**Hand-over after customer visit: moxibustion therapy robot**

The customer makes moxibustion supplies and sells to clinics through dealers. Their therapists spend whole sessions holding a smouldering mugwort stick over a patient, in the smoke. They want a robot arm on a wheeled cabinet that holds and moves the stick, and a cabinet that cleans the smoke. They expect to sell 150 a year. Unit cost, assembled, should stay under EUR 16,000.

What it must do:
- Use standard sticks, 18 mm across and 200 mm long, and burn at least 120 mm of each.
- Work beside a couch 650 mm high, on skin up to 950 mm above the floor. With the stick pointing straight down it must reach 700 mm beyond the side of the cabinet's top.
- Warm the skin from 15 to 20 mm away without touching it. No ash or sparks may fall on the patient, and skin temperature must be watched.
- After an emergency stop or a mains failure, the arm must not sag, and the heat on the skin must at least halve within 2 s.
- Carry 5 kg on an ISO 9409-1-50-4-M6 tool flange, treatment head included. Dealers may fit other heads later.

Where it lives:
- Floor space 750 x 1,150 mm, castors and handle included. It is rolled through doors 800 mm wide and 2,000 mm high by one person, and weighs at most 160 kg.
- IEC 60601-1 applies. Also, a push of 150 N at the worktop must not tip it, wherever the arm is.
- 230 V, 1,200 W, through a standard C14 inlet.

Clinic staff change sticks without tools, and filters with one hex key at most. Dealers have no robot workshop, so a failed joint must be exchangeable as a unit.

The designer's answer:

Sizes are in mm. Link masses are estimates until the first arm is weighed.

**1. The arm stands left of the cabinet's middle**

The hardest point is skin at 950, 700 out from the cabinet's top. With the nozzle upright, the wrist pitch axis stands at 950 + 20 gap + 300 nozzle + 106 flange drop = 1,376. That is 266 above the shoulder at 1,110. Links of 425 and 328 then reach √(753² − 266²) = 704 level. The head adds 202, and the wrist's sideways offset of 134.5 brings the radius from the base axis to 916.

- Arm in the middle: 916 − 266 = 650. It fails.
- Arm 133 left of the middle: 783. Chosen. The price is a weight on one side, which decision 8 pays for.

**2. Six axes**

Five axes can aim a round stick. The head is not round, though: its bracket, hoses and skin thermometer stand to one side. The sixth axis turns them away from the patient. For transport the base turns the arm over the deck.

**3. Torque, axis by axis**

Motor torque at the output is motor × ratio × 0.65 efficiency.

| Axis | Needs, N m | Motor gives | Reducer, rated |
|---|---|---|---|
| Base | acceleration only on a level floor | 1.25 × 100 × 0.65 = 81 | 67 |
| Shoulder | 92 over the patient, 102 at full stretch (estimates) | 1.25 × 160 × 0.65 = 130 | 108 on average |
| Elbow | (3.3 × 0.2 + 1.5 × 0.33 + 5 × 0.556) × 9.81 = 39 | 81 | 67 |
| Forearm roll | 5 × 9.81 × 0.353, plus the wrist, = 19 | 0.42 × 100 × 0.65 = 27 | 24 |
| Wrist pitch | 5 × 9.81 × 0.228 = 11 | 27 | 24 |
| Flange, axis level | 5 × 9.81 × 0.202 = 10 | 27 | 24 |

At 100 to 1 the shoulder's motor would give only 81 N m, and could not hold the arm. A 160 to 1 set has the same outside sizes, so only the gear set changes. The shoulder slows to 90°/s, which treatment does not notice.

**4. Two joint cartridges, not six joints**

Cost and dealer service both ask for few kinds of joint. Each one is a complete cartridge that slides into its link and is exchanged whole: a large size for axes 1 to 3, a small one for 4 to 6.

- A frameless motor, a strain wave cup set and a spring-applied brake sit on one hollow shaft. The shoulder brake holds 1.5 × 160 = 240 N m without power.
- One crossed roller bearing carries thrust and tilt. Its races stand 0.2 proud, so the clamp ring and disc really squeeze them.
- The cup is held by friction: 8 × 11 kN × 0.15 × 15 mm = 198 N m, against a peak of 176.
- The output encoder is absolute, so the arm knows its pose when switched on.

**5. Cast corners, turned tubes**

The links' corners are hollow barrels with three machined faces. Milling them from solid turns most of the block into chips, and die-casting tools do not pay at 150 to 300 of each. They are sand cast in A356 and milled only at the seats. The straight parts are turned from 6061 tube. The upper arm tapers from 98 to 93; even at its thin elbow end, 176 N m over 12,700 mm³ gives 14 MPa. Stiffness, not strength, sets that size.

**6. Keeping ash and ember off the patient**

A stick in an open clamp drops its ash on the skin. Here the stick burns inside a steel nozzle, 11 behind its end, over a grate and a gauze with 0.2 openings. The blower draws smoke up round the stick.

- A screw stepper feeds it over 180: 140 for a new stick, 37 to draw it back and the last 3 down to the grate.
- The push rod yields on a spring. A switch stops the feed at about 9 N when the stick meets the grate.
- Tip and grip are phenolic laminate, because skin and hands come near them. So is the heat break, which keeps the nozzle's heat from the head.
- The ember cup unscrews by hand (M28 x 1) to change the stick.
- An infrared thermometer beside the nozzle watches the warmed skin.

**7. What happens at a stop**

If the 48 V went at once, the arm could drop a little while the brakes close. So a stop closes them first, while the motors still hold, and a safety relay cuts the 48 V 0.2 s later, even if a brake fails. In a mains failure a capacitor module feeds the motors for that time. The feed stays on 24 V and draws the ember back by 18, which takes 18 / 20 = 0.9 s, into a narrow throat that starves it. A battery carries the 24 V through a mains failure. If the head's own fuse blows, the feed is dead and the arm lifts the nozzle away instead.

**8. Weight against tipping**

The frame is welded from 30 x 30 x 4 tube between a 10 base plate and an 8 top plate. With the castors trailing inward, the tipping line is 234 − 28 = 206 from the middle. A steel bar of 30 x 580 x 60 (8.2 kg) lies on the right, opposite the arm, and also supports the plinth. A second bar of 64 x 640 x 60 (19.2 kg) hangs under the base plate on the same two screws: without it, a push of 101 N high on the arm would tip the cabinet with a 5 kg head, and 150 must not. The purifier and battery sit low.

**9. Smoke, hot end first**

Filters alone would take all the tar. The smoke passes an ash trap, a heated catalyst, a finned cooler, three filters and then the blower. Three hand nuts let the filter lid rise by 20. That opens 165 for a free stack of 152, and the filters slide out over the left door's sill.

**10. Covers for 150 a year**

Injection tools for panels this long would break the cost target. The covers are vacuum formed, and front and rear share one mould. The console is rotationally moulded with its hollow handle. Head shell and tray are injection moulded: their screw wells, posts and sensor seats in a 2.5 wall cannot be vacuum formed. Those two moulds are the dearest tooling here.

**11. Cables and hoses**

One harness (48 V and CAN) runs through the hollow shafts from drive board to drive board. Two 25 hoses, one for smoke and one for the head's wires, run outside, because they do not fit the shafts. They bow to the rear for slack. The thermometer's cable runs to a spring reel.

**Making**

- Laser cut: frame plates, shelf, filter lid, small plates.
- Turned: cartridge parts, tubes, pedestal, nozzle parts. Rotor shafts are also hardened and ground.
- Sand cast and milled: five barrels and the forearm root.
- Milled: head bracket, hose block, carriage, deck blocks.
- Nylon powder printed: caps and the bands over the joint screws. The last band, a light ring at the tool flange, is printed in resin.
- Bought: motors, reducers, bearings, brakes, encoders, controller, supplies, screens, catalyst, filters, blower, castors.

**Assembly and service**

1. Weld and coat the frame; fit castors, counterweight and the bar below it.
2. Fit purifier, battery, capacitor module, shelf with electrics, plinth and pedestal.
3. Fit the console with its screens and deck fittings, then covers and doors.
4. Build each cartridge and screw it into its link. Join the links from the foot outward with radial screws, then fit bands and caps.
5. Build the head from its bracket outward. Plug in every lead before closing the shell.
6. Strap on the hoses.

To exchange a joint, open the caps beside it and unplug the harness, take off its band and the radial screws, part the links and undo the cartridge's eight bolts.

**Check against the brief**

- Reach 700: met, 783 at the highest skin.
- Stick use 120: met, 140.
- 5 kg: missed narrowly. The 102 N m allows for about 4 kg of head and hoses. One more kilogram on the stick's axis, with the wrist stretched out too, adds 1 × 9.81 × 0.98 = 10, making 112 against the 108 that the reducer bears on average. So the controller limits the stretch with heads over 4 kg, and the shoulder bears no more than 108; over the patient, 5 kg makes only 92 + 1 × 9.81 × 0.91 = 101, which weighing the links must confirm. Full stretch with 5 kg stays open: it needs a stronger shoulder reducer, or the customer's yes to a shorter stretch, which has yet to be asked for.
- Heat halved in 2 s: to be tested. The estimate is 0.4 of the heat left after 1 s.
- No sag: to be tested. The brakes hold every axis (240 N m at the shoulder against 112, 150 at the elbow against 39, 50 at the forearm roll against 19), and the motors hold the arm for 0.2 s while they close. In a mains failure the capacitor module gives 12 A for that time, against 9 for the arm and 2 for the igniter. Whether 0.2 s is enough for the slowest brake, the first arm must show. A failed brake would let its joint drop once the 48 V is cut. The model has nothing against that yet: a second brake or a brake test before each treatment must be settled before release.
- Skin temperature watched: missed at the hottest place. The thermometer reads about 18 beside the stick's axis, as the tip hides the middle. The controller must draw the ember back at a lower reading; how much lower has to be measured on a warmed dummy.
- No ash or sparks, and warming at 15 to 20: to be tested. Lighting, snuffing and the ash's flight are only calculated. That the tip never touches the skin isn't shown either: three rangefinders watch the gap, but the arm's stopping distance must be worked out.
- Floor space: met, 656 x 1,032 of 750 x 1,150, with every castor pedal swung outward.
- Door: met in size, 656 wide of 800 and about 1,720 high of 2,000, with the arm turned over the deck. Whether one person can roll it over a sill has to be tried.
- Mass 160 kg: to be weighed. Machines of this kind suggest 120 kg; adding up the assemblies gives 138.5 without the hanging bar. That bar and a 5 kg head make it 138.5 + 19.2 + 1 = 158.7. That leaves only 1.3 kg for errors, and heavier links would need more ballast too.
- IEC 60601-1 as a whole: to be tested. Its push test can be made as high as 1.5 m, on the arm: there 138.5 × 9.81 × 0.118 / 1.5 = 107 N would tip the cabinet without the hanging bar. 150 N there is 225 N m. With a full 5 kg the cabinet alone stands 151, and the bar adds 19.2 × 9.81 × 0.406 = 76, which makes (151 + 76) / 1.5 = 151 N. That is barely enough, and a machine of 120 needs 5 kg more under the bar, so the first one must be weighed before the ballast is settled. The bar does not help to the right, where it lies almost on the tipping line: with the arm stretched out there, (138.5 × 9.81 × 0.294 − 2 × 102) / 1.5 = 130 N would tip the cabinet. So the controller keeps the arm's moment toward that side to 70 N m, which leaves (138.5 × 9.81 × 0.294 − 102 − 70) / 1.5 = 152 N. A machine of 120 would tip there at (120 × 9.81 × 0.294 − 102 − 70) / 1.5 = 116 N, and would need a limit of 120 × 9.81 × 0.294 − 102 − 225 = 19 N m, so this limit too must wait for the weighing.
- 150 N push: to be tested. At full stretch with a full 5 kg, (151 + 76) / 0.975 = 233 N tips the cabinet; without the hanging bar it would be 155 N. A machine of 120 with the same centre of gravity stands 130 N m instead of 151, and still takes (130 + 76) / 0.975 = 211 N.
- 1,200 W: not shown yet. The controller keeps the arm to 9 A. With igniter, full 24 V supply and catalyst heater that is (9 × 48 + 100 + 211) / 0.9 + 300 = 1,126 W. The efficiency of 0.9 is assumed, and below 0.83 the limit is passed: the supplies' data sheets must settle it, or the arm gets less than 9 A.
- Tool flange and C14 inlet: met, with four M6 on a circle of 50 round a 31.5 recess, and a 10 A inlet for 5.3 A.
- Sticks without tools, filters with one key: met. The door has four M4 screws.
- Joint exchange: met, as whole cartridges, in four kinds: the shoulder's has its own gear set, and the flange's ends the CAN line.
- Cost: not costed. Two cartridge sizes, sand castings and formed covers serve it, but the whole parts list and assembly must be priced against EUR 16,000 before release.

Another weak spot is the hoses' slack behind the shoulder. It is nearly used up at the ends of travel and must be tried on the first arm. If the hoses pull there, their bow must be made longer.

The lower skin reading and the guard against a failed brake are still open, and the model below has neither. Both hold up release.

design.py (build123d, millimetres) builds the pieces and their assembly, and ends with product, the parts list, where each made piece names the folder of its shop programs. Its other words: bodies: what moves as one, the first standing still; joins: how the copies of a body hold; joints: a tree, each at 0 in the pose drawn; stops: copies that meet at the end of a range; couples: gears, screws, belts and cables; springs: their two ends; cables: drawn only; order: each copy with the way it comes from, and how far; show: about six seconds of the product at work; yearly: how many are made in a year; spec: the ratings, loads, sizes and flows of such a product; drives: what moves each axis; tools: tool points with their payload. Part 1 of 6:

FILE: design.py
"""Moxibustion therapy robot: a six-axis arm with a stick-feeding head, on a castor cabinet that cleans the smoke."""

import functools
import math
from types import SimpleNamespace as Sizes

from build123d import *


UP = (Align.CENTER, Align.CENTER, Align.MIN)
DOWN = (Align.CENTER, Align.CENTER, Align.MAX)
CUT = Mode.SUBTRACT
CLEAR = {2: 2.4, 2.5: 2.9, 3: 3.4, 4: 4.5, 5: 5.5, 6: 6.6, 8: 9, 10: 11, 12: 13.5}  # clearance holes
PITCH = {2: 0.4, 2.5: 0.45, 3: 0.5, 4: 0.7, 5: 0.8, 6: 1, 8: 1.25, 10: 1.5, 12: 1.75}
SUNK = 2.24  # a countersunk head, in screw diameters
LEAD = 0.5  # lead-in chamfers
SLIP = 0.04  # play of a pilot, off the shaft
PRESS = 0.02  # interference of a press fit
BOND = 0.06  # play of a bonded seat
BREAK = 0.3  # on cut edges that a hand meets
END_ROOM = 0.3  # a spigot that seats on its shoulder stops this short of the socket's floor

# Axes
ARM_AT = (-133, 200, 960)  # middle of the arm's foot
SHOULDER_HEIGHT = 150
UPPER_ARM = 425
FOREARM = 328
UPPER_LEAN = 27.5  # from upright
FOREARM_LEAN = 71.5
FLANGE_DROP = 106  # axis 5 to the tool flange
HEAD_REACH = 202  # axis 6 to the nozzle
HEAD_TIP = 3

# Joint cartridges. z runs from the parting between the two links back to the drive board.
JOINT_GAP = 0.5
RATIO = 100
# The shoulder holds 92 N m over the patient and 102 at full stretch. At 160 to 1 its motor gives 1.25 x 160 x 0.65 = 130; the reducer bears 108 on average, and 176 at peak. The controller keeps the arm's moment to 108 with any head, and to 70 toward the cabinet's right, where it could tip; the 70 must be settled when the first machine is weighed.
SHOULDER_GEAR = Sizes(name="Shoulder", ratio=160, rated=108, peak=176, speed=90)
LARGE = Sizes(
    name="Large", od=112, skirt=107, flange=24, front=86, pilot=91, tail=82, bolt=4, bolt_circle=99, bolt_length=30,
    spigot=88, spigot_length=17, pocket=68, radial=5, radial_length=16, clamp=4,
    roller=(60, 90, 13), roller_pitch=74.5, roller_size=5, lip=(70, 78, 4), disc=3,
    spline=(85, 10), spline_circle=75, spline_screw=4, spline_length=16, teeth=63.5, cup=21.8,
    boss=(40, 20, 5.3), boss_circle=30, boss_count=8, boss_screw=6, boss_length=16, pin=(4, 12), pin_circle=34,
    disc_screw=(3, 10), disc_circle=52, ring_screw=(3, 12), wave=(36.6, 31),
    shaft_seal=(25, 32, 4), ball=(25, 37, 7), ball_split=29, shaft_bore=17, seat=24, flats=22, ring_seat=22, tube=(15, 12),
    stator=(70, 51, 18), winding=5, rotor_bore=40, slots=18, poles=20,
    small_screw=3, cover_circle=76, brake=(56, 12), brake_circle=48, brake_length=14, post_circle=64, post=18,
    motor_ring=41, brake_leads=53, read_angles=(0, 90), board=72, board_hole=17, phases=(-31.3, 12, 1.4), wire=2.5, plug=26, ratio=RATIO, rated=67, peak=150, speed=144)
SMALL = Sizes(
    name="Small", od=80, skirt=77.6, flange=24, front=76, pilot=65, tail=61, bolt=3, bolt_circle=71.5, bolt_length=30,
    spigot=64, spigot_length=13, pocket=48, radial=4, radial_length=12, clamp=3,
    roller=(40, 65, 10), roller_pitch=52, roller_size=4, lip=(48, 55, 3), disc=2.5,
    spline=(60, 6.5), spline_circle=54, spline_screw=3, spline_length=12, teeth=43.2, cup=21.4,
    boss=(27.2, 11, 3.5), boss_circle=19, boss_count=6, boss_screw=5, boss_length=12, pin=(3, 8), pin_circle=21.5,
    disc_screw=(2.5, 8), disc_circle=34, ring_screw=(2.5, 8), wave=(25.6, 21.4),
    shaft_seal=(17, 23, 3), ball=(17, 26, 5), ball_split=20.1, shaft_bore=11, seat=16, flats=14.5, ring_seat=14, tube=(10, 8),
    stator=(50, 35, 14), winding=4, rotor_bore=26, slots=12, poles=14,
    small_screw=2.5, cover_circle=55.5, brake=(38, 10), brake_circle=32, brake_length=12, post_circle=45, post=15,
    motor_ring=37, brake_leads=41, read_angles=(0, 270), board=52, board_hole=12, phases=(-22, 8.25, 0.9), wire=2, plug=16, ratio=RATIO, rated=24, peak=54, speed=180)
BOLTS, SPLINE_SCREWS = 8, 12  # round the flange and the spigot; round the circular spline
BOLT_START, RADIAL_START, SPLINE_START = 0, 22.5, 15
V_RING_FIT, V_RING_PRESS = 0.96, 0.5  # its bore as a share of the tube, and how far its lip is bent
PINCH = 0.2  # both races of the output bearing stand this far proud of their seats, so that ring and disc still squeeze one that is 0.1 narrow
WAVE_HIGH, WAVE_THICK = 1.4, 0.3  # the wave washer behind the rear shaft bearing, as fitted; 3.2 when free
BOARD_THICK = 1.6
HEAD_CHIP, MOTOR_CHIP = (5, 1), (3, 0.9)  # the read heads of output and motor: side, height
NONIUS = Sizes(pairs=32, pole=1.28, apart=3.6, d=29, thick=1.6)  # the output's ring in both sizes, with the two tracks that the iC-MU takes
RIM_READ = 0.5  # the motor's read head stands this far outside its ring's rim, where the radial and the tangential field are equal: about 50 mT in the small joints, 65 in the large
BEARING_PLAY = 0.03  # a bearing's bonded or sliding seat
FLATS_PLAY = 0.2  # off the shaft's flats in the wave generator, so that the ground seat alone centres it; retaining compound fills the room
DIAMOND = (0.8, 1.2)  # the diagonals of a diamond pin's head, in diameters
SEAT_THREAD = 2.7  # depth of the brake seat's threads, in diameters
LEAD_ANGLE = 180  # where the motor's leads pass the brake seat
BRAKE_LEADS, BUTTON_PLUG = (286, 297), 10
for m in (LARGE, SMALL):
    m.z_clamp = JOINT_GAP + m.bolt
    m.z_roller = m.z_clamp + m.clamp
    m.z_disc = m.z_roller + m.roller[2]
    m.z_cup = m.z_disc + m.disc
    m.pin_depth = m.pin[1] - math.floor(m.boss[2])
    m.pin_angle = 180 / m.boss_count
    m.z_spline = m.z_cup + m.cup
    m.z_web = m.z_spline + m.spline[1]
    m.z_ball = round(2 * (m.z_web + m.shaft_seal[2] + 0.6)) / 2
    m.z_room = m.z_ball + m.ball[2]
    m.z_stack = m.z_room + 1 + m.winding
    m.z_cover = m.z_stack + m.stator[2] + m.winding + 1
    m.z_rear = m.z_cover - WAVE_HIGH
    m.z_tail = m.z_cover + 3
    m.z_brake = m.z_cover + m.ball[2] + 1
    m.z_board = m.z_brake + m.post
    m.z_track = m.z_board - HEAD_CHIP[1] - 0.5
    m.z_hub = m.z_brake + 6
    m.z_end = m.z_track - 3
    m.tracks = (NONIUS.pairs * NONIUS.pole / math.pi - NONIUS.apart / 2, m.motor_ring / 2 + RIM_READ)

# Barrels: axis z with the cap at the top, port along x. waist, cap, root and neck are radii.
CAP_SLANT = 18
CAP_SCREW, CAP_THREAD, CAP_SCREW_ANGLES, CAP_SCREW_IN, CAP_WALL = 2.5, 4.5, (50, 130, 230, 310), 5.5, 2
BARREL_WALL, NOTCH = 4.5, 16
BAND_THICK, BAND_SLIT, BAND_GRIP = 1.5, 1, 0.5
TUBE_SEAT, TUBE_LAP, TUBE_PIN = 89, 25, (4, 8)  # the upper arm's tube is bonded at both ends, and clocked by a dowel from behind
TUBE_D, TUBE_BORE, TUBE_COLLAR = (98, 93), 88, 2
BASE_BARREL = Sizes(m=LARGE, waist=56.5, cap=55, rim=50, shift=2, root=54, neck=53, port=76, band=17, takes=LARGE, blend=5)
SHOULDER_BARREL = Sizes(m=LARGE, waist=59, cap=55, rim=50, shift=4, root=57, neck=51.5, port=110, band=30, takes=LARGE, blend=8)
ELBOW_BARREL = Sizes(m=LARGE, waist=53, cap=48.5, rim=48, shift=4.5, root=50, neck=46.5, port=79, band=0, takes=None, blend=12)
FOREARM_ROOT = Sizes(m=None, waist=47, cap=38, rim=38, shift=3, root=44, neck=40, port=68.5, band=15, takes=SMALL, blend=8)
WRIST_BARREL = Sizes(m=SMALL, waist=40, cap=38, rim=28, shift=1.5, root=37.5, neck=37, port=58, band=14, takes=SMALL, blend=5)
DOME = 0.44  # a cap's height over its radius
FOOT_FLANGE, FOOT_CIRCLE, FOOT_SCREW, FOOT_DOWEL, FOOT_BAND = (150, 10), 132, 8, 6, 30
FOOT_HEIGHT = SHOULDER_HEIGHT - LARGE.front - JOINT_GAP
FOREARM_WAIST = 73
FOREARM_START = FOREARM_ROOT.port + JOINT_GAP + SMALL.flange
FOREARM_TUBE = FOREARM - WRIST_BARREL.port - FOREARM_START
TUBE_LENGTH = UPPER_ARM - SHOULDER_BARREL.port - TUBE_COLLAR - ELBOW_BARREL.port
TOOL_D, TOOL_BAND = 78, 12
TOOL_LENGTH = FLANGE_DROP - SMALL.front - JOINT_GAP
ISO_CIRCLE, ISO_SCREW, ISO_RECESS, ISO_DOWEL = 50, 6, 31.5, 6  # ISO 9409-1-50-4-M6
ISO_THREAD, RING_SEAT = 12, ISO_RECESS - SLIP - 3 * PRESS
BUTTON_PAD, BUTTON_Z = (50, 22, 8), 11  # wide, high, proud
BUTTON_D, BUTTON_LONG, BUTTON_PANEL, BUTTON_TRAVEL = 8, 13.5, 2.5, 1
BUTTON_SEAT = TOOL_D / 2 + BUTTON_PAD[2] - 1.5
PAD_SCREW, PAD_SCREW_ANGLES, PAD_GRIP, PAD_THREAD = 2.5, (250, 290), 4, 5.2

# Cabinet. A plan is (half width, half length, bow of the sides, bow of the ends, corner radius).
CASTOR_HEIGHT = 112
PLINTH_FOOT, PLINTH_TOP, COVER_TOP = 104, 186, 850
BODY_PLANS = {PLINTH_TOP: (238, 468, 6, 42, 70), 510: (206, 418, 6, 42, 70), COVER_TOP: (257, 434, 6, 66, 56)}
COVER_WALL = 3.5
COVER_SPLIT, COVER_GAP = 318, 1  # end covers meet side covers here
WINDOW_Y, WINDOW_Z, WINDOW_CORNER = (-296, 136), (262, 832), 16
WINDOW_FLANGE, WINDOW_RIM = 36, 6
TRIM, TRIM_OUT = (9, 2), 7  # the strip round the window: wide and thick, and how far outside it
POST, POST_WALL, POST_CORNER = 30, 4, 6
POST_SCREW, PANEL_HOLE = 4, 5.5  # the wide holes take up the welded frame's scatter
POST_X, POST_Y = 175, (-270, 110, 296)
PLINTH_PLAN = (244, 474, 6, 43, 75)
PLINTH_WALL, PLINTH_DRAFT, PLINTH_EDGE = 4, 3, 8
LOBE_AT, LOBE_WIDE, LOBE_LONG = (246, 452), 82, 100  # middle of a lobe's tip
LOBE_TIP, LOBE_SLOPE, LOBE_FLARE, LOBE_LEAN = 158, 24, 20, 8
LOBE_CORNER, LOBE_EDGE, LOBE_WAYS = 16, 9, (-135, -45, 135, 45)
PLINTH_OPENING = (204, 392)  # half sizes
DECK, DECK_FRONT, DECK_REAR = 975, -160, 104
CONSOLE_SLOPE, CONSOLE_DRAFT = 13.5, 4
REAR_DECK, RAMP = 925, 34
CONSOLE_PLAN = (266, 470, 4, 45, 60)  # its rear half
HANDLE_FRONT, HANDLE_BOW, HANDLE_CORNER = 502, 58, 84
HANDLE_WIDE = 27
CONSOLE_FRONT, CONSOLE_BOW = 444, 72
CONSOLE_WALL, CONSOLE_EDGE = 4, 6

CONSOLE_OPENING = (166, 392)  # half sizes
NUT_BAR, NUT_BAR_X, NUT_BAR_Y = (24, 330, 6), 182, (-325, -180, -35)
PANEL_AT, PANEL_BEZEL, PANEL_GLASS, PANEL_CASE = (-98, -130), (280, 220, 6), (222, 162), (246, 190, 44)  # places on the slope run from its upper edge
PANEL_SCREWS = (55, 103)
TOUCH_AT, TOUCH_FACE, TOUCH_CASE, TOUCH_RIM = (154, -106), (174, 122, 1.5), (164, 112, 30), (7, 3)  # the rim: wide, and high over the glass
STOP_AT, STOP_HOLE, STOP_TRAVEL = (119, -222), 16.2, 4
STOP_NUT_AT, STOP_DEEP, STOP_TABS = 2, 34, (4.4, 6.65)  # behind the collar
STOP_SEAT = (23, 1.5)  # a spot face, as the button takes a panel of 3.5 at most
DOCK_AT, DOCK, DOCK_FOOT, DOCK_PINS, DOCK_FENCE = (-158, -112), (72, 60, 40), (104, 60, 4), 15, (5, 4)
CUP_AT, CUP = (-66, 20), (52, 64, 46)  # body, rim, depth
WELL, WELL_FLANGE, WELL_WALL, WELL_PITCH = (63, 50), (74, 3), 4, 1.5  # the ash cup hangs in it; its thread is M63 x 1.5, as on a cable gland
IGNITER_AT, IGNITER, IGNITER_FLANGE, IGNITER_PINS = (10, -72), (84, 40), (116, 6), 62
IGNITER_TURN, IGNITER_SCREW_CIRCLE, IGNITER_VENT, IGNITER_VENTS = -15, 100, 6, (14, 21, 28)
IGNITER_BOSS, IGNITER_FLOOR, IGNITER_GASKET = 64, 10, (2, 1.6)  # the boss hangs through the deck; the gasket: free and squeezed
HEATER_FACE, HEATER_CUP, HEATER_STEM, HEATER_GAP = 20, (24, 10), (10, 30), 1
WELL_SENSOR, WELL_SENSOR_NUT, WELL_SENSOR_GAP = (18, 52), (24, 4), 4  # M18 x 1
WELL_SENSOR_FLAT, WELL_RECESS = (29, 74), (43, 24)  # the flat: from the axis, and long; the recess keeps the well's wall behind the sensor's face
REST_AT, REST_RING, REST_BLOCK, REST_SPAN = (77, 70), (140, 112, 10), (38, 36, 30), 178
REST_SCREW = -8  # from the block's middle
MOUSE_AT, MOUSE = (200, -28), (96, 58, 36)
HOSE_D, HOSE_PITCH, HOSE_AT = 25, 30, (-20, 238)
HOSE_SLOT, SHELF_HOLE, SHELF_HOLE_AT = (HOSE_PITCH + HOSE_D + 9, HOSE_D + 9), 32, (0, 205)
SENSOR_CABLE_AT, SENSOR_CABLE_D = (365, 884), 7  # y and z in the console's left wall
SENSOR_BUSH, SENSOR_BUSH_X, HARNESS_HOLE = 12, -256, 40
REEL_AT, REEL, REEL_LUGS = (0, 335), (108, 48), 62  # takes up the sensor cable's slack
CASTOR_AT, CASTOR_WHEEL, CASTOR_WIDE, CASTOR_TRAIL, CASTOR_STEM = (234, 422), 76, 62, 28, 12
STEM_LENGTH, CASTOR_TURNS = 30, (-40, -20, 85, 75)  # the way each one trails
CASTOR_SPINE, PEDAL, PEDAL_LEVER = (70, 17), (24, 28, 6), (30, 16, 4)  # the spine: across and wide; the others: long, wide, thick

# Frame and what it carries
PLATE, BASE_THICK = 8, 10
FLOOR, ROOF = CASTOR_HEIGHT + BASE_THICK, COVER_TOP - PLATE
BASE_PLATE, TOP_PLATE, EAR = (228, 428), (200, 372), 22
SHELF_AT, SHELF_THICK, SHELF_HALF = 550, 4, 157  # 22 over the blower, which rises with the filter lid
SHELF_SCREW_X = 130
PILLAR = PLINTH_TOP - PLINTH_WALL - FLOOR
SIDE_PILLARS, END_PILLARS = (217, 190), (70, 408)
COUNTERWEIGHT, COUNTERWEIGHT_X, COUNTERWEIGHT_SCREWS, COUNTERWEIGHT_THREADS = (30, 580, PILLAR), 212, 240, ((8, 18), (5, 10))
BALLAST, BALLAST_X, BALLAST_SINK = (64, 640, 60), 200, 15  # it just clears the castors' pedals when they swing inward
TOP_BLOCK_SCREWS, BLOCK_WIDE, BLOCK_HIGH = (70, 360), 180, 20
DOOR_THICK, DOOR_SCREW_Z, COVER_SCREW_Z = 4, (285, 784), (390, 724)
WASHER = (9, 4.3, 0.8)  # ISO 7089 M4
VENTS = Sizes(rows=8, pitch=16, z=660, long=180, wide=8)
INLET_AT, INLET_HOLE, INLET_WINDOW, INLET_FLOOR = (-100, 300), (27.5, 47.5), (52, 72), 392  # x and z; IEC 60320 C14 with switch and fuse
INLET_PANEL, INLET_FLANGE, INLET_SCREWS, INLET_SOCKET, INLET_SWITCH, ROCKER_TILT = 4, 3, ((-20, 0), (20, 0)), -13.5, 14, 9
INLET_BEHIND, INLET_TAB, INLET_SINK = 24, 8, 6.4
C14_OUTLINE, C14_PINS, C14_DEEP = ((-12.3, -8.3), (12.3, -8.3), (12.3, 3.3), (7.3, 8.3), (-7.3, 8.3), (-12.3, 3.3)), ((-7, -2), (7, -2), (0, 2)), 16.5
PEDESTAL_BORE, PEDESTAL_WAIST, PEDESTAL_FLANGE = 84, 104, 16
FAN_THICK, COOLER_SPACER = 25, 5
DUCT_Z, DUCT_D, SPIGOT, SPIGOT_LONG = FLOOR + FAN_THICK + COOLER_SPACER + 20, 25, 20, 22
CLIP_BAND, HOT_DUCT = 12, 44
TRAP, TRAP_AHEAD, TRAP_RISE = (80, 105), 75, 50  # across and long; its lid and its axis, from the catalyst's spigot
CUT_OUT_X, CUT_OUT_PITCH, CUT_OUT_TAB = 35, 24, 6
CATALYST_AT, CATALYST = (0, 250), (130, 230)
COOLER_AT, COOLER, FAN_SCREWS, FAN_SLOTS = (0, 70), (120, 40), 52.5, (10, 19, 6)  # slots: width, pitch, count
FILTER_AT, FILTER_D, FILTER_HIGH, FILTER_BORE, PLENUM_HIGH = (0, -140), 150, 44, 134, 16
FOAM, GASKET = 5, 3.2  # free and squeezed
TIE_CIRCLE, TIE_ANGLES, TIE_ROD, TIE_TUBE = 163, (76, 256, 346), 390, (12, 7)
# A fourth spacer has no rod. The nuts let the lid rise by 20, which opens 165 for a free stack of 152 and frees that spacer from its pegs of 4 and 3;
# the filters then come out over the left door's sill, each with its gasket stuck under it.
KEEPER_ANGLE = 166
LID_D, LID_THICK, LID_BORE = 186, 5, 44
FILTER_LEG, FILTER_STACK = 170, 3 * FILTER_HIGH + 4 * GASKET
PLENUM_AT = FLOOR + FILTER_LEG
LID_AT = PLENUM_AT + PLENUM_HIGH + FILTER_STACK
BLOWER, BLOWER_CIRCLE, BLOWER_TURN, EXHAUST_AT = (120, 70), 136, 45, (120, -260)
UNITS = {  # on the shelf: place, then length along x, along y, and height
    "Arm controller": ((0, -150), (250, 170, 90)),
    "Arm supply": ((-78, 75), (124, 225, 41)),
    "Auxiliary supply": ((82, 75), (115, 215, 30)),
}
BACKUP_AT, BACKUP = (145, -130), (90, 140, 120)  # on the base plate, inside the right door
BUFFER_AT, BUFFER = (-145, 10), (64, 124, 102)  # on the base plate, under the left door's sill
CASES = {**UNITS, "Backup supply": (BACKUP_AT, BACKUP), "Buffer module": (BUFFER_AT, BUFFER)}
UNIT_LUG, RISER_X = 12, 170  # leads pass the shelf's edge there
RAIL_Y, RAIL_LONG = 250, 300
RAIL_UNITS = {"Terminal block": (-85, 50, 45), "Safety relay": (-40, 22.5, 100), "Contactor": (5, 45, 80), "Heater relay": (84, 17.5, 70), "Igniter relay": (103, 17.5, 70),
              "Fuse block": (125, 25, 60)}  # x, width, height
EARTH_AT = (150, 350)
SPEAKER_AT, SPEAKER = (60, 130), 66

# Head: z = 0 on the tool flange, the nozzle's axis at x = 0, the flange at x = HEAD_REACH
HEAD_R, HEAD_HIGH, HEAD_EDGE, HEAD_WALL = 88, 242, 16, 2.5
TAIL_R = 58
BRACKET, BRACKET_TOP, BRACKET_RIM = 22, 6, 3
TRAY, TRAY_EDGE, BELLY = 52, 8, (78, 63, 64)  # the belly: radius above and below, depth
TRAY_SCREWS = ((-74, 0), (20, 72), (20, -72), (172, 44), (172, -44), (HEAD_REACH + 44, 0))
SHELL_SCREWS, SHELL_STOPS = ((42, 36), (42, -36)), 81.8  # three screw heads on that radius centre the shell's rim
MOULD_DRAFT, SHUT_OFF = 0.6, 4  # on walls, and where steel shuts on steel
MOULD_ROUND = HEAD_WALL / 2  # in inside corners
CHAMBER_D, CHAMBER_BORE, CHAMBER_END, CHAMBER_CIRCLE = 70, 26, 82, 59
CHAMBER_PILOT, ROD_BUSH, BREAK_PILOT, CHAMBER_ROOF = 20, (14, 16), (34, 2), 20
PROBE_ANGLE, PROBE_THREAD, PROBE_HEAD = 136, 8, 5
SMOKE_Z, SMOKE_PIPE, SMOKE_BEND = -35, (20, 1), 40
HOSE_PORTS = (112, 112 + HOSE_PITCH)
PORT_END, HEAD_CABLE_D = 80, 5
HOSE_BLOCK, HOSE_BLOCK_AT, HOSE_BLOCK_SCREWS, HOSE_BLOCK_SINK = (72, 12, 42), (sum(HOSE_PORTS) / 2, -52), ((-30, 0), (30, 0)), 7
HEAT_BREAK, HOLDER_FLANGE, HOLDER_D, HOLDER_END, NECK_D, NECK_END = 6, 100, 48, 162, 38, 190
COLLAR_D, COLLAR_HIGH, COLLAR_SCREW_ANGLE = 50, 24, 235
STAY, STAY_FLAT, STAY_SCREWS = (12, 5), 23, (-112, -150, COLLAR_HIGH / 2 - NECK_END)
NOZZLE_D, NOZZLE_BORE, NOZZLE_SPIGOT, NOZZLE_POCKET = 30, 25, 32, 1.5
TIP_SEAT, KNURL_FIT = 29.4, 0.08  # grip and tip are pressed onto knurls
GRIP_D, GRIP_Z = (36, 32), (196, 249)
TIP_D, TIP_Z, TIP_BORE, TIP_LAND = 35, (271, 300), 32, 5
EMBER_THREAD, EMBER_PITCH, EMBER_SPIGOT, RUN_OUT = 28, 1, 10, 2  # the ember cup's thread, M28 x 1
NOZZLE_END = GRIP_Z[1] + EMBER_SPIGOT
EMBER_PINCH = 0.3  # the ember cup stops this short of the nozzle's shoulder, so that its thread clamps the snuffer
LINER, LINER_END, LEDGE, AIR_PORT, AIR_PORTS, AIR_PORT_Z = (26, 24), 297, (21, 1), 6, 8, 279.5  # the ledge: bore and height
MESH, MESH_WIRE, MESH_PITCH, ASH_POCKET, GRATE, EMBER_GAP = 0.2, 0.09, 0.29, 2, 2, 3
BASKET_D, MESH_Z = LINER[1] - 0.1, LINER_END - LEDGE[1] - MESH
GRATE_Z = MESH_Z - ASH_POCKET - GRATE
THROAT, SKIRT, SNUFFER_TOP = (21, 19), (22, 8), NOZZLE_END - 10  # the throat: outside and bore; the skirt: bore and height
SNUFFER_LUGS, SCALLOP, SNUFFER_WINDOWS = (26.9, 2), (6, 70, 3), (5, 6, NOZZLE_END - 3.5)  # across and thick; wide, degrees and count; across, count and place
SENSOR_BLOCK, SENSOR_FLAT, SENSOR_PAD, SENSOR_X, SENSOR_D = (38, 34, 58), 21, 2, 46, 14
SENSOR_FACE, SENSOR_LEAN, SENSOR_BORE, SENSOR_BOOT = SENSOR_FLAT + SENSOR_PAD, 10, 42, (9, 11, 22)  # the boot: shank, collar, length
STICK_D, STICK_LEFT, STICK_CUP = 18, 60, (22, 22, 14)  # a spent stick; a new one is 200 long
CUP_TAPER, CUP_LAND = (18.8, 17), 4  # mouth and floor: it takes sticks that stray by 0.5
PUSH_ROD, GUIDE_ROD, GUIDES, FEED_X, FEED_TOP = 10, 8, ((14, 38), (14, -38)), 28, 199
GUIDE_SEATS, ROD_FLOAT, FEED_MOTOR, HOME_AT, HOME_LONG = (3, 2), 0.6, 34, (-7, -9), 22  # the seats: in bracket and bridge
CARRIAGE, CARRIAGE_X, CARRIAGE_AT, BUSH = (50, 96, 16), 17, EMBER_GAP, 12
TOUCH_SPRING = Sizes(wire=0.8, coils=3.5, free=13, fitted=10, travel=4, pocket=13.5)  # 1.5 N/mm
ROD_STEP, ROD_STEM, FLAG, FLAG_THREAD = 8, 6, (32, 2.5), 9
TOUCH_SWITCH, TOUCH_SWITCH_GAP, TOUCH_SWITCH_SCREWS, TOUCH_SWITCH_THREAD = (8, 40), 0.5, (10, 30), 7  # its screws count from the middle of its face
NEMA_17, NEMA_PILOT, FEED_NUT = 31, 22, (10.2, 22, 16)
BRIDGE = (60, 96, 5)
CARRIAGE_TOP, BRIDGE_TOP = CARRIAGE_AT + CARRIAGE[2], FEED_TOP + BRIDGE[2]
HEAD_BOARD_AT, HEAD_BOARD, HEAD_BOARD_SCREWS, HEAD_POST = (-43, 0), (46, 76), (19, 34), 10
RANGE_CIRCLE, RANGE_START, RANGE_D = 102, 60, 12
CAMERA_X, CAMERA = HEAD_REACH - 4, (38, 22)
WIRE_HOLE, WIRE_HOLE_D, RANGE_LEADS = (66, 24), PUSH_ROD + 4, (158, 180, 202)
THUMB_AT, THUMB_POST, TRAY_POST = (72, -46), 15, 10
TRAY_HOLE, TRAY_WELL = 3.8, 6.4  # round shank and head of an M3 screw: they take up the moulding's scatter of 0.7 over 320
STRAP_WIDE, STRAP_THICK, UPPER_STRAP_AT, FOREARM_STRAP_AT = 22, 1.5, 274, 168
BUCKLE, BUCKLE_ANGLE, STRAP_LUG = (10, 28, 2), 285, (5, 12)


def polar(radius, count, start=0):
    """Places on a bolt circle."""
    return [(radius * math.cos(a), radius * math.sin(a)) for a in (math.radians(start + k * 360 / count) for k in range(count))]


def corners(x, y):
    return [(sx * x, sy * y) for sy in (-1, 1) for sx in (-1, 1)]


def tan(degrees):
    return math.tan(math.radians(degrees))


def half_section(*points):
    """A sketch to revolve about Z, through (radius, z); a third number chamfers that corner."""
    outline = []
    for before, here, after in zip(points[-1:] + points[:-1], points, points[1:] + points[:1]):
        corner = Vector(*here[:2])
        if len(here) == 2:
            outline.append(corner)
        else:
            outline += [corner + (Vector(*other[:2]) - corner).normalized() * here[2] for other in (before, after)]
    with BuildSketch(Plane.XZ) as section:
        with BuildLine():
            Polyline(*outline, close=True)
        make_face()
    return section.sketch


def bowed(plan, z, inset=0, front=None):
    """A sketch at height z with four bowed sides and round corners; front: (length, bow, radius) where that end differs."""
    wide, long, side_bow, end_bow, radius = plan
    ahead, front_bow, front_radius = front or (long, end_bow, radius)
    x = wide - side_bow - inset

    def corner(reach, bow):
        arc = (wide - side_bow) ** 2 / (2 * bow) + bow / 2
        return reach - arc + math.sqrt((arc - inset) ** 2 - x ** 2)

    y_rear, y_front = corner(long, end_bow), -corner(ahead, front_bow)
    with BuildSketch(Plane.XY.offset(z)) as outline:
        with BuildLine():
            ThreePointArc((x, y_front), (wide - inset, (y_front + y_rear) / 2), (x, y_rear))
            ThreePointArc((x, y_rear), (0, long - inset), (-x, y_rear))
            ThreePointArc((-x, y_rear), (inset - wide, (y_front + y_rear) / 2), (-x, y_front))
            ThreePointArc((-x, y_front), (0, inset - ahead), (x, y_front))
        make_face()
        front_corners, rear_corners = (outline.vertices().sort_by(Axis.Y)[k:k + 2] for k in (0, 2))
        fillet(front_corners, front_radius - inset)
        fillet([v for v in outline.vertices() if abs(v.Y - y_rear) < 1e-3], radius - inset)
    return outline.sketch


def ring(outer, inner, z0, z1, edge=0):
    """The section of a plain ring, by diameters."""
    broken = (edge,) if edge else ()
    return half_section(*[(d / 2, z, *broken) for d, z in ((inner, z0), (outer, z0), (outer, z1), (inner, z1))])


def blind_depth(d, thread):
    """How deep the tap drill's full diameter goes."""
    return thread + 3 * PITCH[d]


def tapped(d, thread, through=False):
    """The section of a tapped hole that runs down from z = 0."""
    core, deep = (d - PITCH[d]) / 2, blind_depth(d, thread)
    if through:
        return half_section((0, 0), (d / 2, 0), (d / 2, -thread), (0, -thread))
    return half_section((0, 0), (d / 2, 0), (d / 2, -thread), (core, -thread), (core, -deep), (0, -deep - core * tan(20)))


def countersunk(d, deep):
    """The section of a countersunk clearance hole that runs down from z = 0."""
    head, shank = SUNK * d / 2, CLEAR[d] / 2
    return half_section((0, 2), (head, 2), (head, 0), (shank, shank - head), (shank, -deep), (0, -deep))


def hole(section):
    with BuildPart() as solid:
        revolve(section, Axis.Z)
    return solid.part


def circles_at(part, z):
    """The circles that lie level at height z, from the smallest to the largest."""
    return part.edges().filter_by(GeomType.CIRCLE).filter_by(Plane.XY).filter_by_position(Axis.Z, z - 0.01, z + 0.01).sort_by(SortBy.RADIUS)


def upright(places, z, down=False):
    """Locations at height z; down turns them over."""
    return [Pos(x, y, z) * Rot(180 * down, 0, 0) for x, y in places]


def radial(radius, z, count=BOLTS, start=RADIAL_START):
    """Locations round the z axis whose own z points outward."""
    return [Rot(0, 0, start + k * 360 / count) * Pos(radius, 0, z) * Rot(0, 90, 0) for k in range(count)]


def two_flats(d, across):
    with BuildSketch() as flats:
        Circle(d / 2)
        Rectangle(2 * d, across, mode=Mode.INTERSECT)
    return flats.sketch


# ---------------------------------------------------------------- standard parts

def screw(kind, d, length):
    """Socket screws: ISO4762 cap, ISO7380 button and ISO10642 countersunk heads."""
    r, key = d / 2, {2: 1.5, 2.5: 2, 3: 2.5, 4: 3, 5: 4, 6: 5, 8: 6}[d]
    if kind == "ISO4762":
        head, top = {2: 3.8, 2.5: 4.5, 3: 5.5, 4: 7, 5: 8.5, 6: 10, 8: 13}[d] / 2, d
        outline = [(r, 0), (head, 0), (head, top, 0.1 * d)]
    elif kind == "ISO7380":
        head, top, key = 0.95 * d, 0.55 * d, 0.6 * d
        outline = [(r, 0), (head, 0), (head, 0.08 * d), (0.86 * d, 0.22 * d), (0.38 * d, top)]
    else:
        head, top, key = SUNK * r, 0, 0.6 * d
        outline = [(r, r - head), (head, 0)]
    with BuildPart() as part:
        revolve(half_section((0, -length), (r, -length, 0.1 * d), *outline, (0, top)), Axis.Z)
        with BuildSketch(Plane.XY.offset(top)):
            RegularPolygon(key / 2, 6, major_radius=False)
        extrude(amount=-0.45 * d, mode=CUT)
    return part.part


def nut(d, flats, high, locking=0):
    """locking: the whole height of a nut with a nylon insert."""
    with BuildPart() as part:
        with BuildSketch():
            RegularPolygon(flats / 2, 6, major_radius=False)
            Circle(d / 2, mode=CUT)
        extrude(amount=high)
        if locking:
            revolve(half_section((d / 2, high), (0.47 * flats, high), (0.47 * flats, locking, 0.07 * flats), (d / 2, locking)), Axis.Z)
    return part.part


def dowel(d, length):
    with BuildPart() as part:
        revolve(half_section((0, 0), (d / 2, 0, 0.1 * d), (d / 2, length, 0.1 * d), (0, length)), Axis.Z)
    return part.part


def standoff(d, flats, length, stud, thread):
    with BuildPart() as part:
        with BuildSketch():
            RegularPolygon(flats / 2, 6, major_radius=False)
        extrude(amount=length)
        Cylinder(d / 2, stud, align=DOWN)
        with Locations((0, 0, length)):
            Hole(d / 2, thread)
    return part.part


def plain_ring(outer, inner, z0, z1, edge=0):
    with BuildPart() as part:
        revolve(ring(outer, inner, z0, z1, edge), Axis.Z)
    return part.part


def make_washer():
    return plain_ring(*WASHER[:2], 0, WASHER[2])


# ---------------------------------------------------------------- cabinet skin

@functools.cache
def waisted_body(inset=0):
    """The cabinet between plinth and console, carried on a little at both ends."""
    heights = list(BODY_PLANS)

    def plan_at(z):
        shares = [math.prod((z - b) / (a - b) for b in heights if b != a) for a in heights]
        return [sum(share * BODY_PLANS[a][k] for share, a in zip(shares, heights)) for k in range(5)]

    low, high = PLINTH_TOP - 20, COVER_TOP + 20
    with BuildPart() as body:
        loft([bowed(plan_at(z), z, inset) for z in (low + (high - low) * k / 4 for k in range(5))])
    return body.part


def slab(x, y, z):
    """A box between two limits on each axis."""
    with BuildPart() as box:
        with Locations((sum(x) / 2, sum(y) / 2, sum(z) / 2)):
            Box(*(abs(b - a) for a, b in (x, y, z)))
    return box.part


@functools.cache
def make_front_cover():
    with BuildPart() as cover:
        add(waisted_body())
        add(slab((-300, 300), (-500, -COVER_SPLIT - COVER_GAP), (PLINTH_TOP, COVER_TOP - COVER_GAP)), mode=Mode.INTERSECT)
        add(waisted_body(COVER_WALL), mode=CUT)
    return cover.part


def vent_heights():
    return [VENTS.z + k * VENTS.pitch for k in range(VENTS.rows)]


def make_rear_cover():
    """The front cover's moulding with vents and the inlet's window"""
    with BuildPart() as cover:
        add(make_front_cover())
        with BuildSketch(Plane.XZ):
            with Locations(*[(0, z) for z in vent_heights()]):
                SlotOverall(VENTS.long, VENTS.wide)
            with Locations(INLET_AT):
                RectangleRounded(*INLET_WINDOW, 6)
        extrude(amount=500, mode=CUT)
    return cover.part


def window(inset, radius):
    """The door's recess as a sketch on the plane of its floor."""
    with BuildSketch() as outline:
        with Locations((sum(WINDOW_Y) / 2, sum(WINDOW_Z) / 2)):
            RectangleRounded(WINDOW_Y[1] - WINDOW_Y[0] - 2 * inset, WINDOW_Z[1] - WINDOW_Z[0] - 2 * inset, radius)
    return outline.sketch


def door_screws(heights):
    return [(y, z) for y in POST_Y[:2] for z in heights]


@functools.cache
def side_body(inset=0):
    """The body with the recess of the left door."""
    floor = POST_X + POST / 2 + COVER_WALL - inset
    with BuildPart() as recess:
        extrude(Plane.YZ.offset(-floor) * window(4 - inset, WINDOW_CORNER + inset), -80, taper=-5)
        fillet(recess.edges().group_by(Axis.X)[-1], 2.5 + inset)
    with BuildPart() as body:
        add(waisted_body(inset))
        add(recess.part, mode=CUT)
        side = min((f for f in body.faces() if f.inner_wires()), key=lambda f: f.center().X)
        fillet(side.inner_wires()[0].edges(), WINDOW_RIM - inset)
    return body.part


@functools.cache
def make_left_cover():
    with BuildPart() as cover:
        add(side_body())
        add(slab((-300, -POST_X), (-COVER_SPLIT, COVER_SPLIT), (PLINTH_TOP, COVER_TOP - COVER_GAP)), mode=Mode.INTERSECT)
        add(side_body(COVER_WALL), mode=CUT)
        extrude(Plane.YZ.offset(-POST_X) * window(WINDOW_FLANGE + 6, 10), -30, mode=CUT)
        with Locations(Plane.YZ.offset(-POST_X - POST / 2)):
            with Locations(*door_screws(DOOR_SCREW_Z + COVER_SCREW_Z)):
                Cylinder(PANEL_HOLE / 2, 20, mode=CUT)
    return cover.part


def make_right_cover():
    with BuildPart() as cover:
        add(mirror(make_left_cover(), Plane.YZ, mode=Mode.PRIVATE))
    return cover.part


@functools.cache
def make_left_window_trim():
    """Stuck on the cover round the door's recess."""
    with BuildPart() as trim:
        extrude(Plane.YZ.offset(-POST_X) * window(-TRIM_OUT - TRIM[0], WINDOW_CORNER + TRIM_OUT + TRIM[0]), -120)
        extrude(Plane.YZ.offset(-POST_X) * window(-TRIM_OUT, WINDOW_CORNER + TRIM_OUT), -120, mode=CUT)
        add(waisted_body(-TRIM[1]), mode=Mode.INTERSECT)
        add(waisted_body(-0.1), mode=CUT)
    return trim.part


def make_right_window_trim():
    with BuildPart() as trim:
        add(mirror(make_left_window_trim(), Plane.YZ, mode=Mode.PRIVATE))
    return trim.part


def make_door():
    """The dark service panel, lying flat: x is the cabinet's y, and y its z."""
    with BuildPart() as door:
        extrude(window(7, WINDOW_CORNER - 3), DOOR_THICK)
        with Locations(*door_screws(DOOR_SCREW_Z)):
            Hole(PANEL_HOLE / 2)
        with Locations(*door_screws(COVER_SCREW_Z)):
            Hole(5.5)  # clears the heads of the cover's screws
    return door.part


@functools.cache
def plinth_body(inset=0, past=0):
    foot, top = PLINTH_FOOT - past, PLINTH_TOP - inset
    flare = (PLINTH_TOP - foot) * tan(PLINTH_DRAFT)
    with BuildPart() as lobe:  # its tip at the origin, pointing along x
        with BuildSketch(Plane.XZ):
            with BuildLine():
                knee = LOBE_TIP - inset * tan(45 - LOBE_SLOPE / 2)
                tip = [((PLINTH_FOOT - z) * tan(PLINTH_DRAFT) - inset, z) for z in (foot, knee)]
                ridge = (tip[1][0] - (top + 6 - knee) / tan(LOBE_SLOPE), top + 6)
                Polyline((-LOBE_LONG, foot), *tip, ridge, (-LOBE_LONG, top + 6), close=True)
            make_face()
        extrude(amount=LOBE_WIDE, both=True)
        for side in (1, -1):
            flank = Vector(tan(LOBE_FLARE), side, tan(LOBE_LEAN)).normalized()
            split(bisect_by=Plane(Vector(0, side * LOBE_WIDE / 2, PLINTH_FOOT) - flank * inset, z_dir=flank), keep=Keep.BOTTOM)
        fillet([e for e in lobe.edges() if e.center().X > -15 and foot + 1 < e.center().Z < knee - 1], LOBE_CORNER - inset)
        slope = max(lobe.faces(), key=lambda f: f.normal_at().X * f.normal_at().Z)
        fillet([e for e in slope.edges() if e.center().Z < top + 5], LOBE_EDGE - inset)
        split(bisect_by=Plane.XY.offset(top), keep=Keep.BOTTOM)
    with BuildPart() as plinth:
        loft([bowed(PLINTH_PLAN, foot, inset - flare), bowed(PLINTH_PLAN, top, inset - (PLINTH_TOP - top) * tan(PLINTH_DRAFT))])
        fillet(plinth.edges().group_by(Axis.Z)[-1], PLINTH_EDGE - inset)
        for (x, y), way in zip(corners(*LOBE_AT), LOBE_WAYS):
            add(Pos(x, y) * Rot(0, 0, way) * lobe.part)
    return plinth.part


def make_plinth():
    with BuildPart() as plinth:
        add(plinth_body())
        add(plinth_body(PLINTH_WALL, 2), mode=CUT)
        with BuildSketch(Plane.XY.offset(PLINTH_TOP)):
            RectangleRounded(2 * PLINTH_OPENING[0], 2 * PLINTH_OPENING[1], 20)
            with Locations(*corners(*SIDE_PILLARS), *corners(*END_PILLARS)):
                Circle(CLEAR[5] / 2)
        extrude(amount=-2 * PLINTH_WALL, mode=CUT)
    return plinth.part


@functools.cache
def console_body(inset=0):
    """Console, deck and handle as one closed body."""
    foot, rise = COVER_TOP + inset, DECK + 10 - COVER_TOP
    handle = (HANDLE_FRONT, HANDLE_BOW, HANDLE_CORNER)
    lean = rise * tan(CONSOLE_DRAFT)
    with BuildPart() as top:
        with BuildSketch(Plane.YZ) as profile:
            with BuildLine():
                Polyline((-560, COVER_TOP - 20), (-560, DECK - (560 + DECK_FRONT) * tan(CONSOLE_SLOPE)), (DECK_FRONT, DECK), (DECK_REAR, DECK),
                         (DECK_REAR + RAMP, REAR_DECK), (560, REAR_DECK), (560, COVER_TOP - 20), close=True)
            make_face()
            fillet([v for v in profile.vertices() if abs(v.X) < 300], 16)
            if inset:
                offset(amount=-inset)
        extrude(amount=300, both=True)
    with BuildPart() as console:
        loft([bowed(CONSOLE_PLAN, foot, inset, handle), bowed(CONSOLE_PLAN, COVER_TOP + rise, inset + lean, handle)])
        add(top.part, mode=Mode.INTERSECT)
        with BuildSketch(Plane.XY.offset(COVER_TOP - 1)) as slot:
            add(bowed(CONSOLE_PLAN, 0, HANDLE_WIDE - inset, handle))
            radius = (CONSOLE_PLAN[0] - HANDLE_WIDE) ** 2 / (2 * CONSOLE_BOW) + CONSOLE_BOW / 2
            with Locations((0, radius - CONSOLE_FRONT)):
                Circle(radius - inset, mode=CUT)
            split(bisect_by=Plane.XZ.offset(200))
            fillet([slot.vertices().sort_by(Axis.X)[k] for k in (0, -1)], 7 + inset)
        extrude(amount=rise, taper=-1, mode=CUT)
        upper = [f for f in console.faces() if f.normal_at().Z > 0.3]
        rims = [e for f in upper for e in f.edges() if sum(e in g.edges() for g in upper) == 1]
        fillet(rims, CONSOLE_EDGE - inset)
        fillet(console.faces().sort_by(Axis.Z)[0].edges(), CONSOLE_EDGE - inset)
    return console.part


SLOPE = Pos(0, DECK_FRONT, DECK) * Rot(CONSOLE_SLOPE, 0, 0)


def shifted(at, places):
    return [(at[0] + x, at[1] + y) for x, y in places]


def hose_holes():
    return shifted(HOSE_AT, [(0, -HOSE_PITCH / 2), (0, HOSE_PITCH / 2)])


def deck_screws():
    """Where dock and ring rest are screwed from below."""
    return {"Tool dock": shifted(DOCK_AT, [(0, -18), (0, 18)]), "Rest block": shifted(REST_AT, polar(REST_SPAN / 2 + REST_SCREW, 2))}


def igniter_screws(turn=0):
    return polar(IGNITER_SCREW_CIRCLE / 2, 4, 45 + turn)


def nut_bar_screws():
    return [(side * NUT_BAR_X, y) for side in (-1, 1) for y in NUT_BAR_Y]


@functools.cache
def console_moulding():
    with BuildPart() as shell:
        add(console_body())
        add(console_body(CONSOLE_WALL), mode=CUT)
    return shell.part


def make_console():
    with BuildPart() as console:
        add(console_moulding())
        with BuildSketch(Plane.XY.offset(COVER_TOP)):  # the underside
            RectangleRounded(2 * CONSOLE_OPENING[0], 2 * CONSOLE_OPENING[1], 20)
            with Locations(ARM_AT[:2]):
                Circle(FOOT_FLANGE[0] / 2 + 3)
            with Locations(*nut_bar_screws()):
                Circle(CLEAR[5] / 2)
        extrude(amount=CONSOLE_WALL + 1, mode=CUT)
        with BuildSketch(Plane.XY.offset(REAR_DECK - CONSOLE_WALL - 1)):
            with Locations(ARM_AT[:2]):
                Circle(FOOT_FLANGE[0] / 2 + 1)
            with Locations(*hose_holes()):
                Circle(HOSE_D / 2 + 0.5)
        extrude(amount=DECK - REAR_DECK, mode=CUT)
        with BuildSketch(Plane.XY.offset(DECK)):
            with Locations(CUP_AT):
                Circle(WELL[0] / 2 + 0.5)
            with Locations(IGNITER_AT):
                Circle(IGNITER_BOSS / 2 + 1)
                with Locations(*igniter_screws(IGNITER_TURN)):
                    Circle(CLEAR[4] / 2)
            with Locations(*sum(deck_screws().values(), [])):
                Circle(CLEAR[5] / 2)
        extrude(amount=-CONSOLE_WALL - 1, mode=CUT)
        with BuildSketch(Plane(SLOPE)):
            with Locations(PANEL_AT):
                RectangleRounded(PANEL_CASE[0] + 2, PANEL_CASE[1] + 2, 5)
                with Locations(*corners(*PANEL_SCREWS)):
                    Circle(CLEAR[4] / 2)
            with Locations(TOUCH_AT):
                RectangleRounded(TOUCH_CASE[0] + 0.6, TOUCH_CASE[1] + 0.6, 5)
            with Locations(STOP_AT):
                Circle(STOP_HOLE / 2)
        extrude(amount=-CONSOLE_WALL - 1, mode=CUT)
        with Locations(SLOPE * Pos(*STOP_AT)):
            Cylinder(STOP_SEAT[0] / 2, 2 * STOP_SEAT[1], mode=CUT)
        with Locations(Pos(-CONSOLE_PLAN[0], *SENSOR_CABLE_AT) * Rot(0, 90, 0)):
            Cylinder(SENSOR_BUSH / 2, 40, mode=CUT)
    return console.part


def cover_block(z, y, screws):
    """Glued inside an end cover, whose curve it takes"""
    with BuildPart() as block:
        add(slab((-BLOCK_WIDE / 2, BLOCK_WIDE / 2), (-500, -y + 11), z))
        add(waisted_body(COVER_WALL + 0.1), mode=Mode.INTERSECT)
        add(slab((-screws + 12, screws - 12), (-y - 24, 0), z), mode=CUT)
        with Locations((-screws, -y, z[1]), (screws, -y, z[1])):
            Hole(CLEAR[5] / 2)
    return block.part


def make_upper_cover_block():
    return cover_block((ROOF - BLOCK_HIGH, ROOF), TOP_BLOCK_SCREWS[1], TOP_BLOCK_SCREWS[0])


def make_lower_cover_block():
    return cover_block((PLINTH_TOP, PLINTH_TOP + BLOCK_HIGH), END_PILLARS[1], END_PILLARS[0])


def make_inlet_pocket():
    """Glued behind the rear cover's window; the mains inlet is screwed to its floor"""
    with BuildPart() as pocket:
        with BuildSketch(Plane.XZ.offset(INLET_FLOOR - INLET_PANEL)):
            with Locations(INLET_AT):
                RectangleRounded(INLET_WINDOW[0] + 12, INLET_WINDOW[1] + 12, 10)
        extrude(amount=80)
        add(waisted_body(COVER_WALL + 0.1), mode=Mode.INTERSECT)
        with BuildSketch(Plane.XZ.offset(INLET_FLOOR)):
            with Locations(INLET_AT):
                RectangleRounded(*INLET_WINDOW, 6)
        extrude(amount=80, mode=CUT)
        with BuildSketch(Plane.XZ.offset(INLET_FLOOR)):
            with Locations(INLET_AT):
                Rectangle(*INLET_HOLE)
                with Locations(*INLET_SCREWS):
                    Circle(CLEAR[3] / 2)
        extrude(amount=-INLET_PANEL, mode=CUT)
    return pocket.part


# ---------------------------------------------------------------- frame

def unit_screws(name):
    at, size = CASES[name]
    return shifted(at, corners(size[0] / 2 - 20, size[1] / 2 + UNIT_LUG / 2))


def rail_screws():
    return [(side * (RAIL_LONG / 2 - 7), RAIL_Y) for side in (-1, 1)]


def shelf_screws():
    return [(side * SHELF_SCREW_X, y) for side in (-1, 1) for y in (POST_Y[0], POST_Y[2])]


def tie_rods():
    return [polar(TIE_CIRCLE / 2, 1, angle)[0] for angle in TIE_ANGLES]


def keeper_pegs():
    return polar(TIE_CIRCLE / 2, 1, KEEPER_ANGLE)


def blower_screws():
    return polar(BLOWER_CIRCLE / 2 - 8, 3, BLOWER_TURN - 30)


def fan_screws():
    return shifted(COOLER_AT, corners(FAN_SCREWS, FAN_SCREWS))


def pillar_places():
    """On the right the plinth lies on the counterweight."""
    return [(x, y) for x, y in corners(*SIDE_PILLARS) if x < 0] + corners(*END_PILLARS)


def counterweight_screws():
    """Those of the base plate, and those of the plinth."""
    return [(COUNTERWEIGHT_X, side * COUNTERWEIGHT_SCREWS) for side in (-1, 1)], [(x, y) for x, y in corners(*SIDE_PILLARS) if x > 0]


def base_threads():
    """The base plate's tapped holes, by size."""
    return {4: fan_screws() + unit_screws("Backup supply") + unit_screws("Buffer module"), 5: pillar_places() + [EARTH_AT],
            6: shifted(FILTER_AT, tie_rods()) + shifted(CATALYST_AT, polar(CATALYST[0] / 2 + 10, 4, 45))}

def base_outline():
    with BuildSketch() as plate:
        Rectangle(2 * BASE_PLATE[0], 2 * BASE_PLATE[1])
        with Locations(*[Pos(x, y) * Rot(0, 0, way) * Pos(-EAR, 0) for (x, y), way in zip(corners(*CASTOR_AT), LOBE_WAYS)]):
            SlotCenterToCenter(2 * EAR, 2 * EAR)
        with Locations(*corners(*CASTOR_AT)):
            Circle(CLEAR[CASTOR_STEM] / 2, mode=CUT)
        wide, pitch, count = FAN_SLOTS  # too narrow for a finger
        for x in (pitch * (k - (count - 1) / 2) for k in range(count)):
            with Locations((COOLER_AT[0] + x, COOLER_AT[1])):
                SlotCenterToCenter(round(2 * math.sqrt((COOLER[0] / 2 - wide / 2 - 2) ** 2 - x ** 2)), wide, rotation=90, mode=CUT)
        with Locations(EXHAUST_AT):
            Circle(DUCT_D / 2 + 2, mode=CUT)
    return plate.sketch


def make_base_plate():
    with BuildPart() as plate:
        extrude(base_outline(), BASE_THICK)
        for d, places in base_threads().items():
            with Locations(*places):
                Hole(d / 2)
        with Locations(*counterweight_screws()[0]):
            Hole(CLEAR[8] / 2)
        chamfer(plate.edges().group_by(Axis.Z)[0], BREAK)  # the underside lies open; plinth and covers shut the top in
    return plate.part


def make_counterweight():
    """A flat bar on the side away from the arm. With the castors trailing inward the tipping line is 206 out, and with the ballast the 157.7 kg stand 45 out in treatment and 53 at full stretch:
    that leaves 249 and 237 N m, or a push of 255 and 243 N at the deck. The cabinet stands on a slope of about 17 degrees."""
    below, above = counterweight_screws()
    with BuildPart() as bar:
        with Locations((COUNTERWEIGHT_X, 0)):
            Box(*COUNTERWEIGHT, align=UP)
        with Locations(*upright(below, 0, down=True)):
            add(hole(tapped(*COUNTERWEIGHT_THREADS[0])), mode=CUT)
        with Locations(*upright(above, COUNTERWEIGHT[2])):
            add(hole(tapped(*COUNTERWEIGHT_THREADS[1])), mode=CUT)
    return bar.part


def make_ballast():
    """Hangs under the base plate, on the counterweight's screws. Without it, 101 N at a height of 1.5 m would tip the cabinet with a 5 kg head at full stretch; with it, 151 N."""
    with BuildPart() as bar:
        with Locations((BALLAST_X, 0)):
            Box(*BALLAST, align=DOWN)
        chamfer(bar.edges().group_by(Axis.Z)[0], 1)
        with Locations(*upright(counterweight_screws()[0], -BALLAST[2], down=True)):
            CounterBoreHole(CLEAR[8] / 2, 7.5, BALLAST_SINK)
    return bar.part


def speaker_screws():
    return shifted(SPEAKER_AT, corners(26.5, 26.5))


def top_threads():
    return {4: speaker_screws() + shifted(REEL_AT, polar(REEL_LUGS, 2)), 5: corners(*TOP_BLOCK_SCREWS)}


def top_outline():
    with BuildSketch() as plate:
        RectangleRounded(2 * TOP_PLATE[0], 2 * TOP_PLATE[1], 20)
        with Locations((0, -125)):
            RectangleRounded(300, 380, 20, mode=CUT)
        with Locations((75, 260)):
            RectangleRounded(130, 130, 20, mode=CUT)
        with Locations(HOSE_AT):
            SlotOverall(*HOSE_SLOT, rotation=90, mode=CUT)
        with Locations(SPEAKER_AT):
            Circle(SPEAKER / 2 - 5, mode=CUT)
        with Locations(ARM_AT[:2]):
            Circle(HARNESS_HOLE / 2, mode=CUT)
            with Locations(*polar(FOOT_CIRCLE / 2, 4, 45)):
                Circle(CLEAR[FOOT_SCREW] / 2, mode=CUT)
        for x, y in nut_bar_screws():
            with Locations((x, y)):
                Circle(6 if y == NUT_BAR_Y[1] else 3.3, mode=CUT)  # the middle ones clear a screw's head
    return plate.sketch


def make_top_plate():
    with BuildPart() as plate:
        extrude(top_outline(), PLATE)
        for d, places in top_threads().items():
            with Locations(*places):
                Hole(d / 2)
    return plate.part


def box_tube(length):
    with BuildPart() as tube:
        with BuildSketch():
            RectangleRounded(POST, POST, POST_CORNER)
            RectangleRounded(POST - 2 * POST_WALL, POST - 2 * POST_WALL, POST_CORNER - POST_WALL, mode=CUT)
        extrude(amount=length)
    return tube.part


def make_rear_post():
    return box_tube(ROOF - FLOOR)


def make_door_post():
    with BuildPart() as post:
        add(box_tube(ROOF - FLOOR))
        with Locations(*[Pos(POST / 2, 0, z - FLOOR) * Rot(0, 90, 0) for z in DOOR_SCREW_Z + COVER_SCREW_Z]):
            Hole(POST_SCREW / 2, POST_WALL + 1)
    return post.part


def make_shelf_rail():
    long = 2 * POST_X - POST
    with BuildPart() as rail:
        add(box_tube(long))
        with Locations(*[Pos(POST / 2, 0, long / 2 + side * SHELF_SCREW_X) * Rot(0, 90, 0) for side in (-1, 1)]):
            Hole(POST_SCREW / 2, POST_WALL + 1)
    return rail.part


def shelf_threads():
    return sum((unit_screws(name) for name in UNITS), []) + rail_screws()


def shelf_outline():
    with BuildSketch() as plate:
        with Locations((0, (POST_Y[0] + POST_Y[2]) / 2)):
            RectangleRounded(2 * SHELF_HALF, POST_Y[2] - POST_Y[0] + POST, 6)
        with Locations(*shelf_screws()):
            Circle(PANEL_HOLE / 2, mode=CUT)
        with Locations(SHELF_HOLE_AT):
            Circle(SHELF_HOLE / 2, mode=CUT)
    return plate.sketch


def make_shelf():
    with BuildPart() as shelf:
        extrude(shelf_outline(), SHELF_THICK)
        with Locations(*shelf_threads()):
            Hole(2)
    return shelf.part


def grommet(d, wall, long):
    """Pushes into a hole of diameter d."""
    with BuildPart() as part:
        revolve(half_section((d / 2 - wall, -long), (d / 2, -long, 0.5), (d / 2, 0), (d / 2 + 1.5 * wall, 0), (d / 2 + 1.5 * wall, wall, 0.5), (d / 2 - wall, wall, 0.5)), Axis.Z)
    return part.part


def make_hose_grommet():
    """Grips both hoses where they leave the cabinet."""
    long, wide = HOSE_SLOT
    with BuildPart() as grommet:
        with BuildSketch():
            SlotOverall(long + 8, wide + 8)
        extrude(amount=2)
        with BuildSketch():
            SlotOverall(long, wide)
        extrude(amount=-PLATE - 2)
        with BuildSketch():
            with GridLocations(HOSE_PITCH, 0, 2, 1):
                Circle(HOSE_D / 2)
        extrude(amount=PLATE + 2, both=True, mode=CUT)
    return grommet.part


def nut_bar_outline():
    with BuildSketch() as bar:
        with Locations((0, NUT_BAR_Y[1])):
            RectangleRounded(*NUT_BAR[:2], 4)
    return bar.sketch


def make_nut_bar():
    with BuildPart() as bar:
        extrude(nut_bar_outline(), NUT_BAR[2])
        with Locations(*[(0, y) for y in NUT_BAR_Y]):
            Hole(2.5)
    return bar.part


def make_pedestal():
    """Stands on the top plate, and lifts the arm's foot through the console."""
    r, high, waist = FOOT_FLANGE[0] / 2, ARM_AT[2] - COVER_TOP, PEDESTAL_WAIST / 2
    with BuildPart() as pedestal:
        revolve(half_section((waist, 0, LEAD), (r, 0, 1), (r, high, 1), (PEDESTAL_BORE / 2, high, LEAD), (PEDESTAL_BORE / 2, high - PEDESTAL_FLANGE), (waist, high - 2 * PEDESTAL_FLANGE)), Axis.Z)
        with Locations(*upright(polar(FOOT_CIRCLE / 2, 4, 45), high), *upright(polar(FOOT_CIRCLE / 2, 4, 45), 0, down=True)):
            add(hole(tapped(FOOT_SCREW, 19)), mode=CUT)
        with Locations(*upright(polar(FOOT_CIRCLE / 2, 2, 90), high)):
            Hole((FOOT_DOWEL - PRESS) / 2, 12)
    return pedestal.part


def make_castor_stem():
    with BuildPart() as stem:
        revolve(half_section((0, -36), (7, -36), (7, -8), (14, -8), (14, 0), (CASTOR_STEM / 2, 0), (CASTOR_STEM / 2, STEM_LENGTH, 1), (0, STEM_LENGTH)), Axis.Z)
    return stem.part


CASTOR_AXLE = (CASTOR_TRAIL, 0, CASTOR_WHEEL / 2 - CASTOR_HEIGHT)
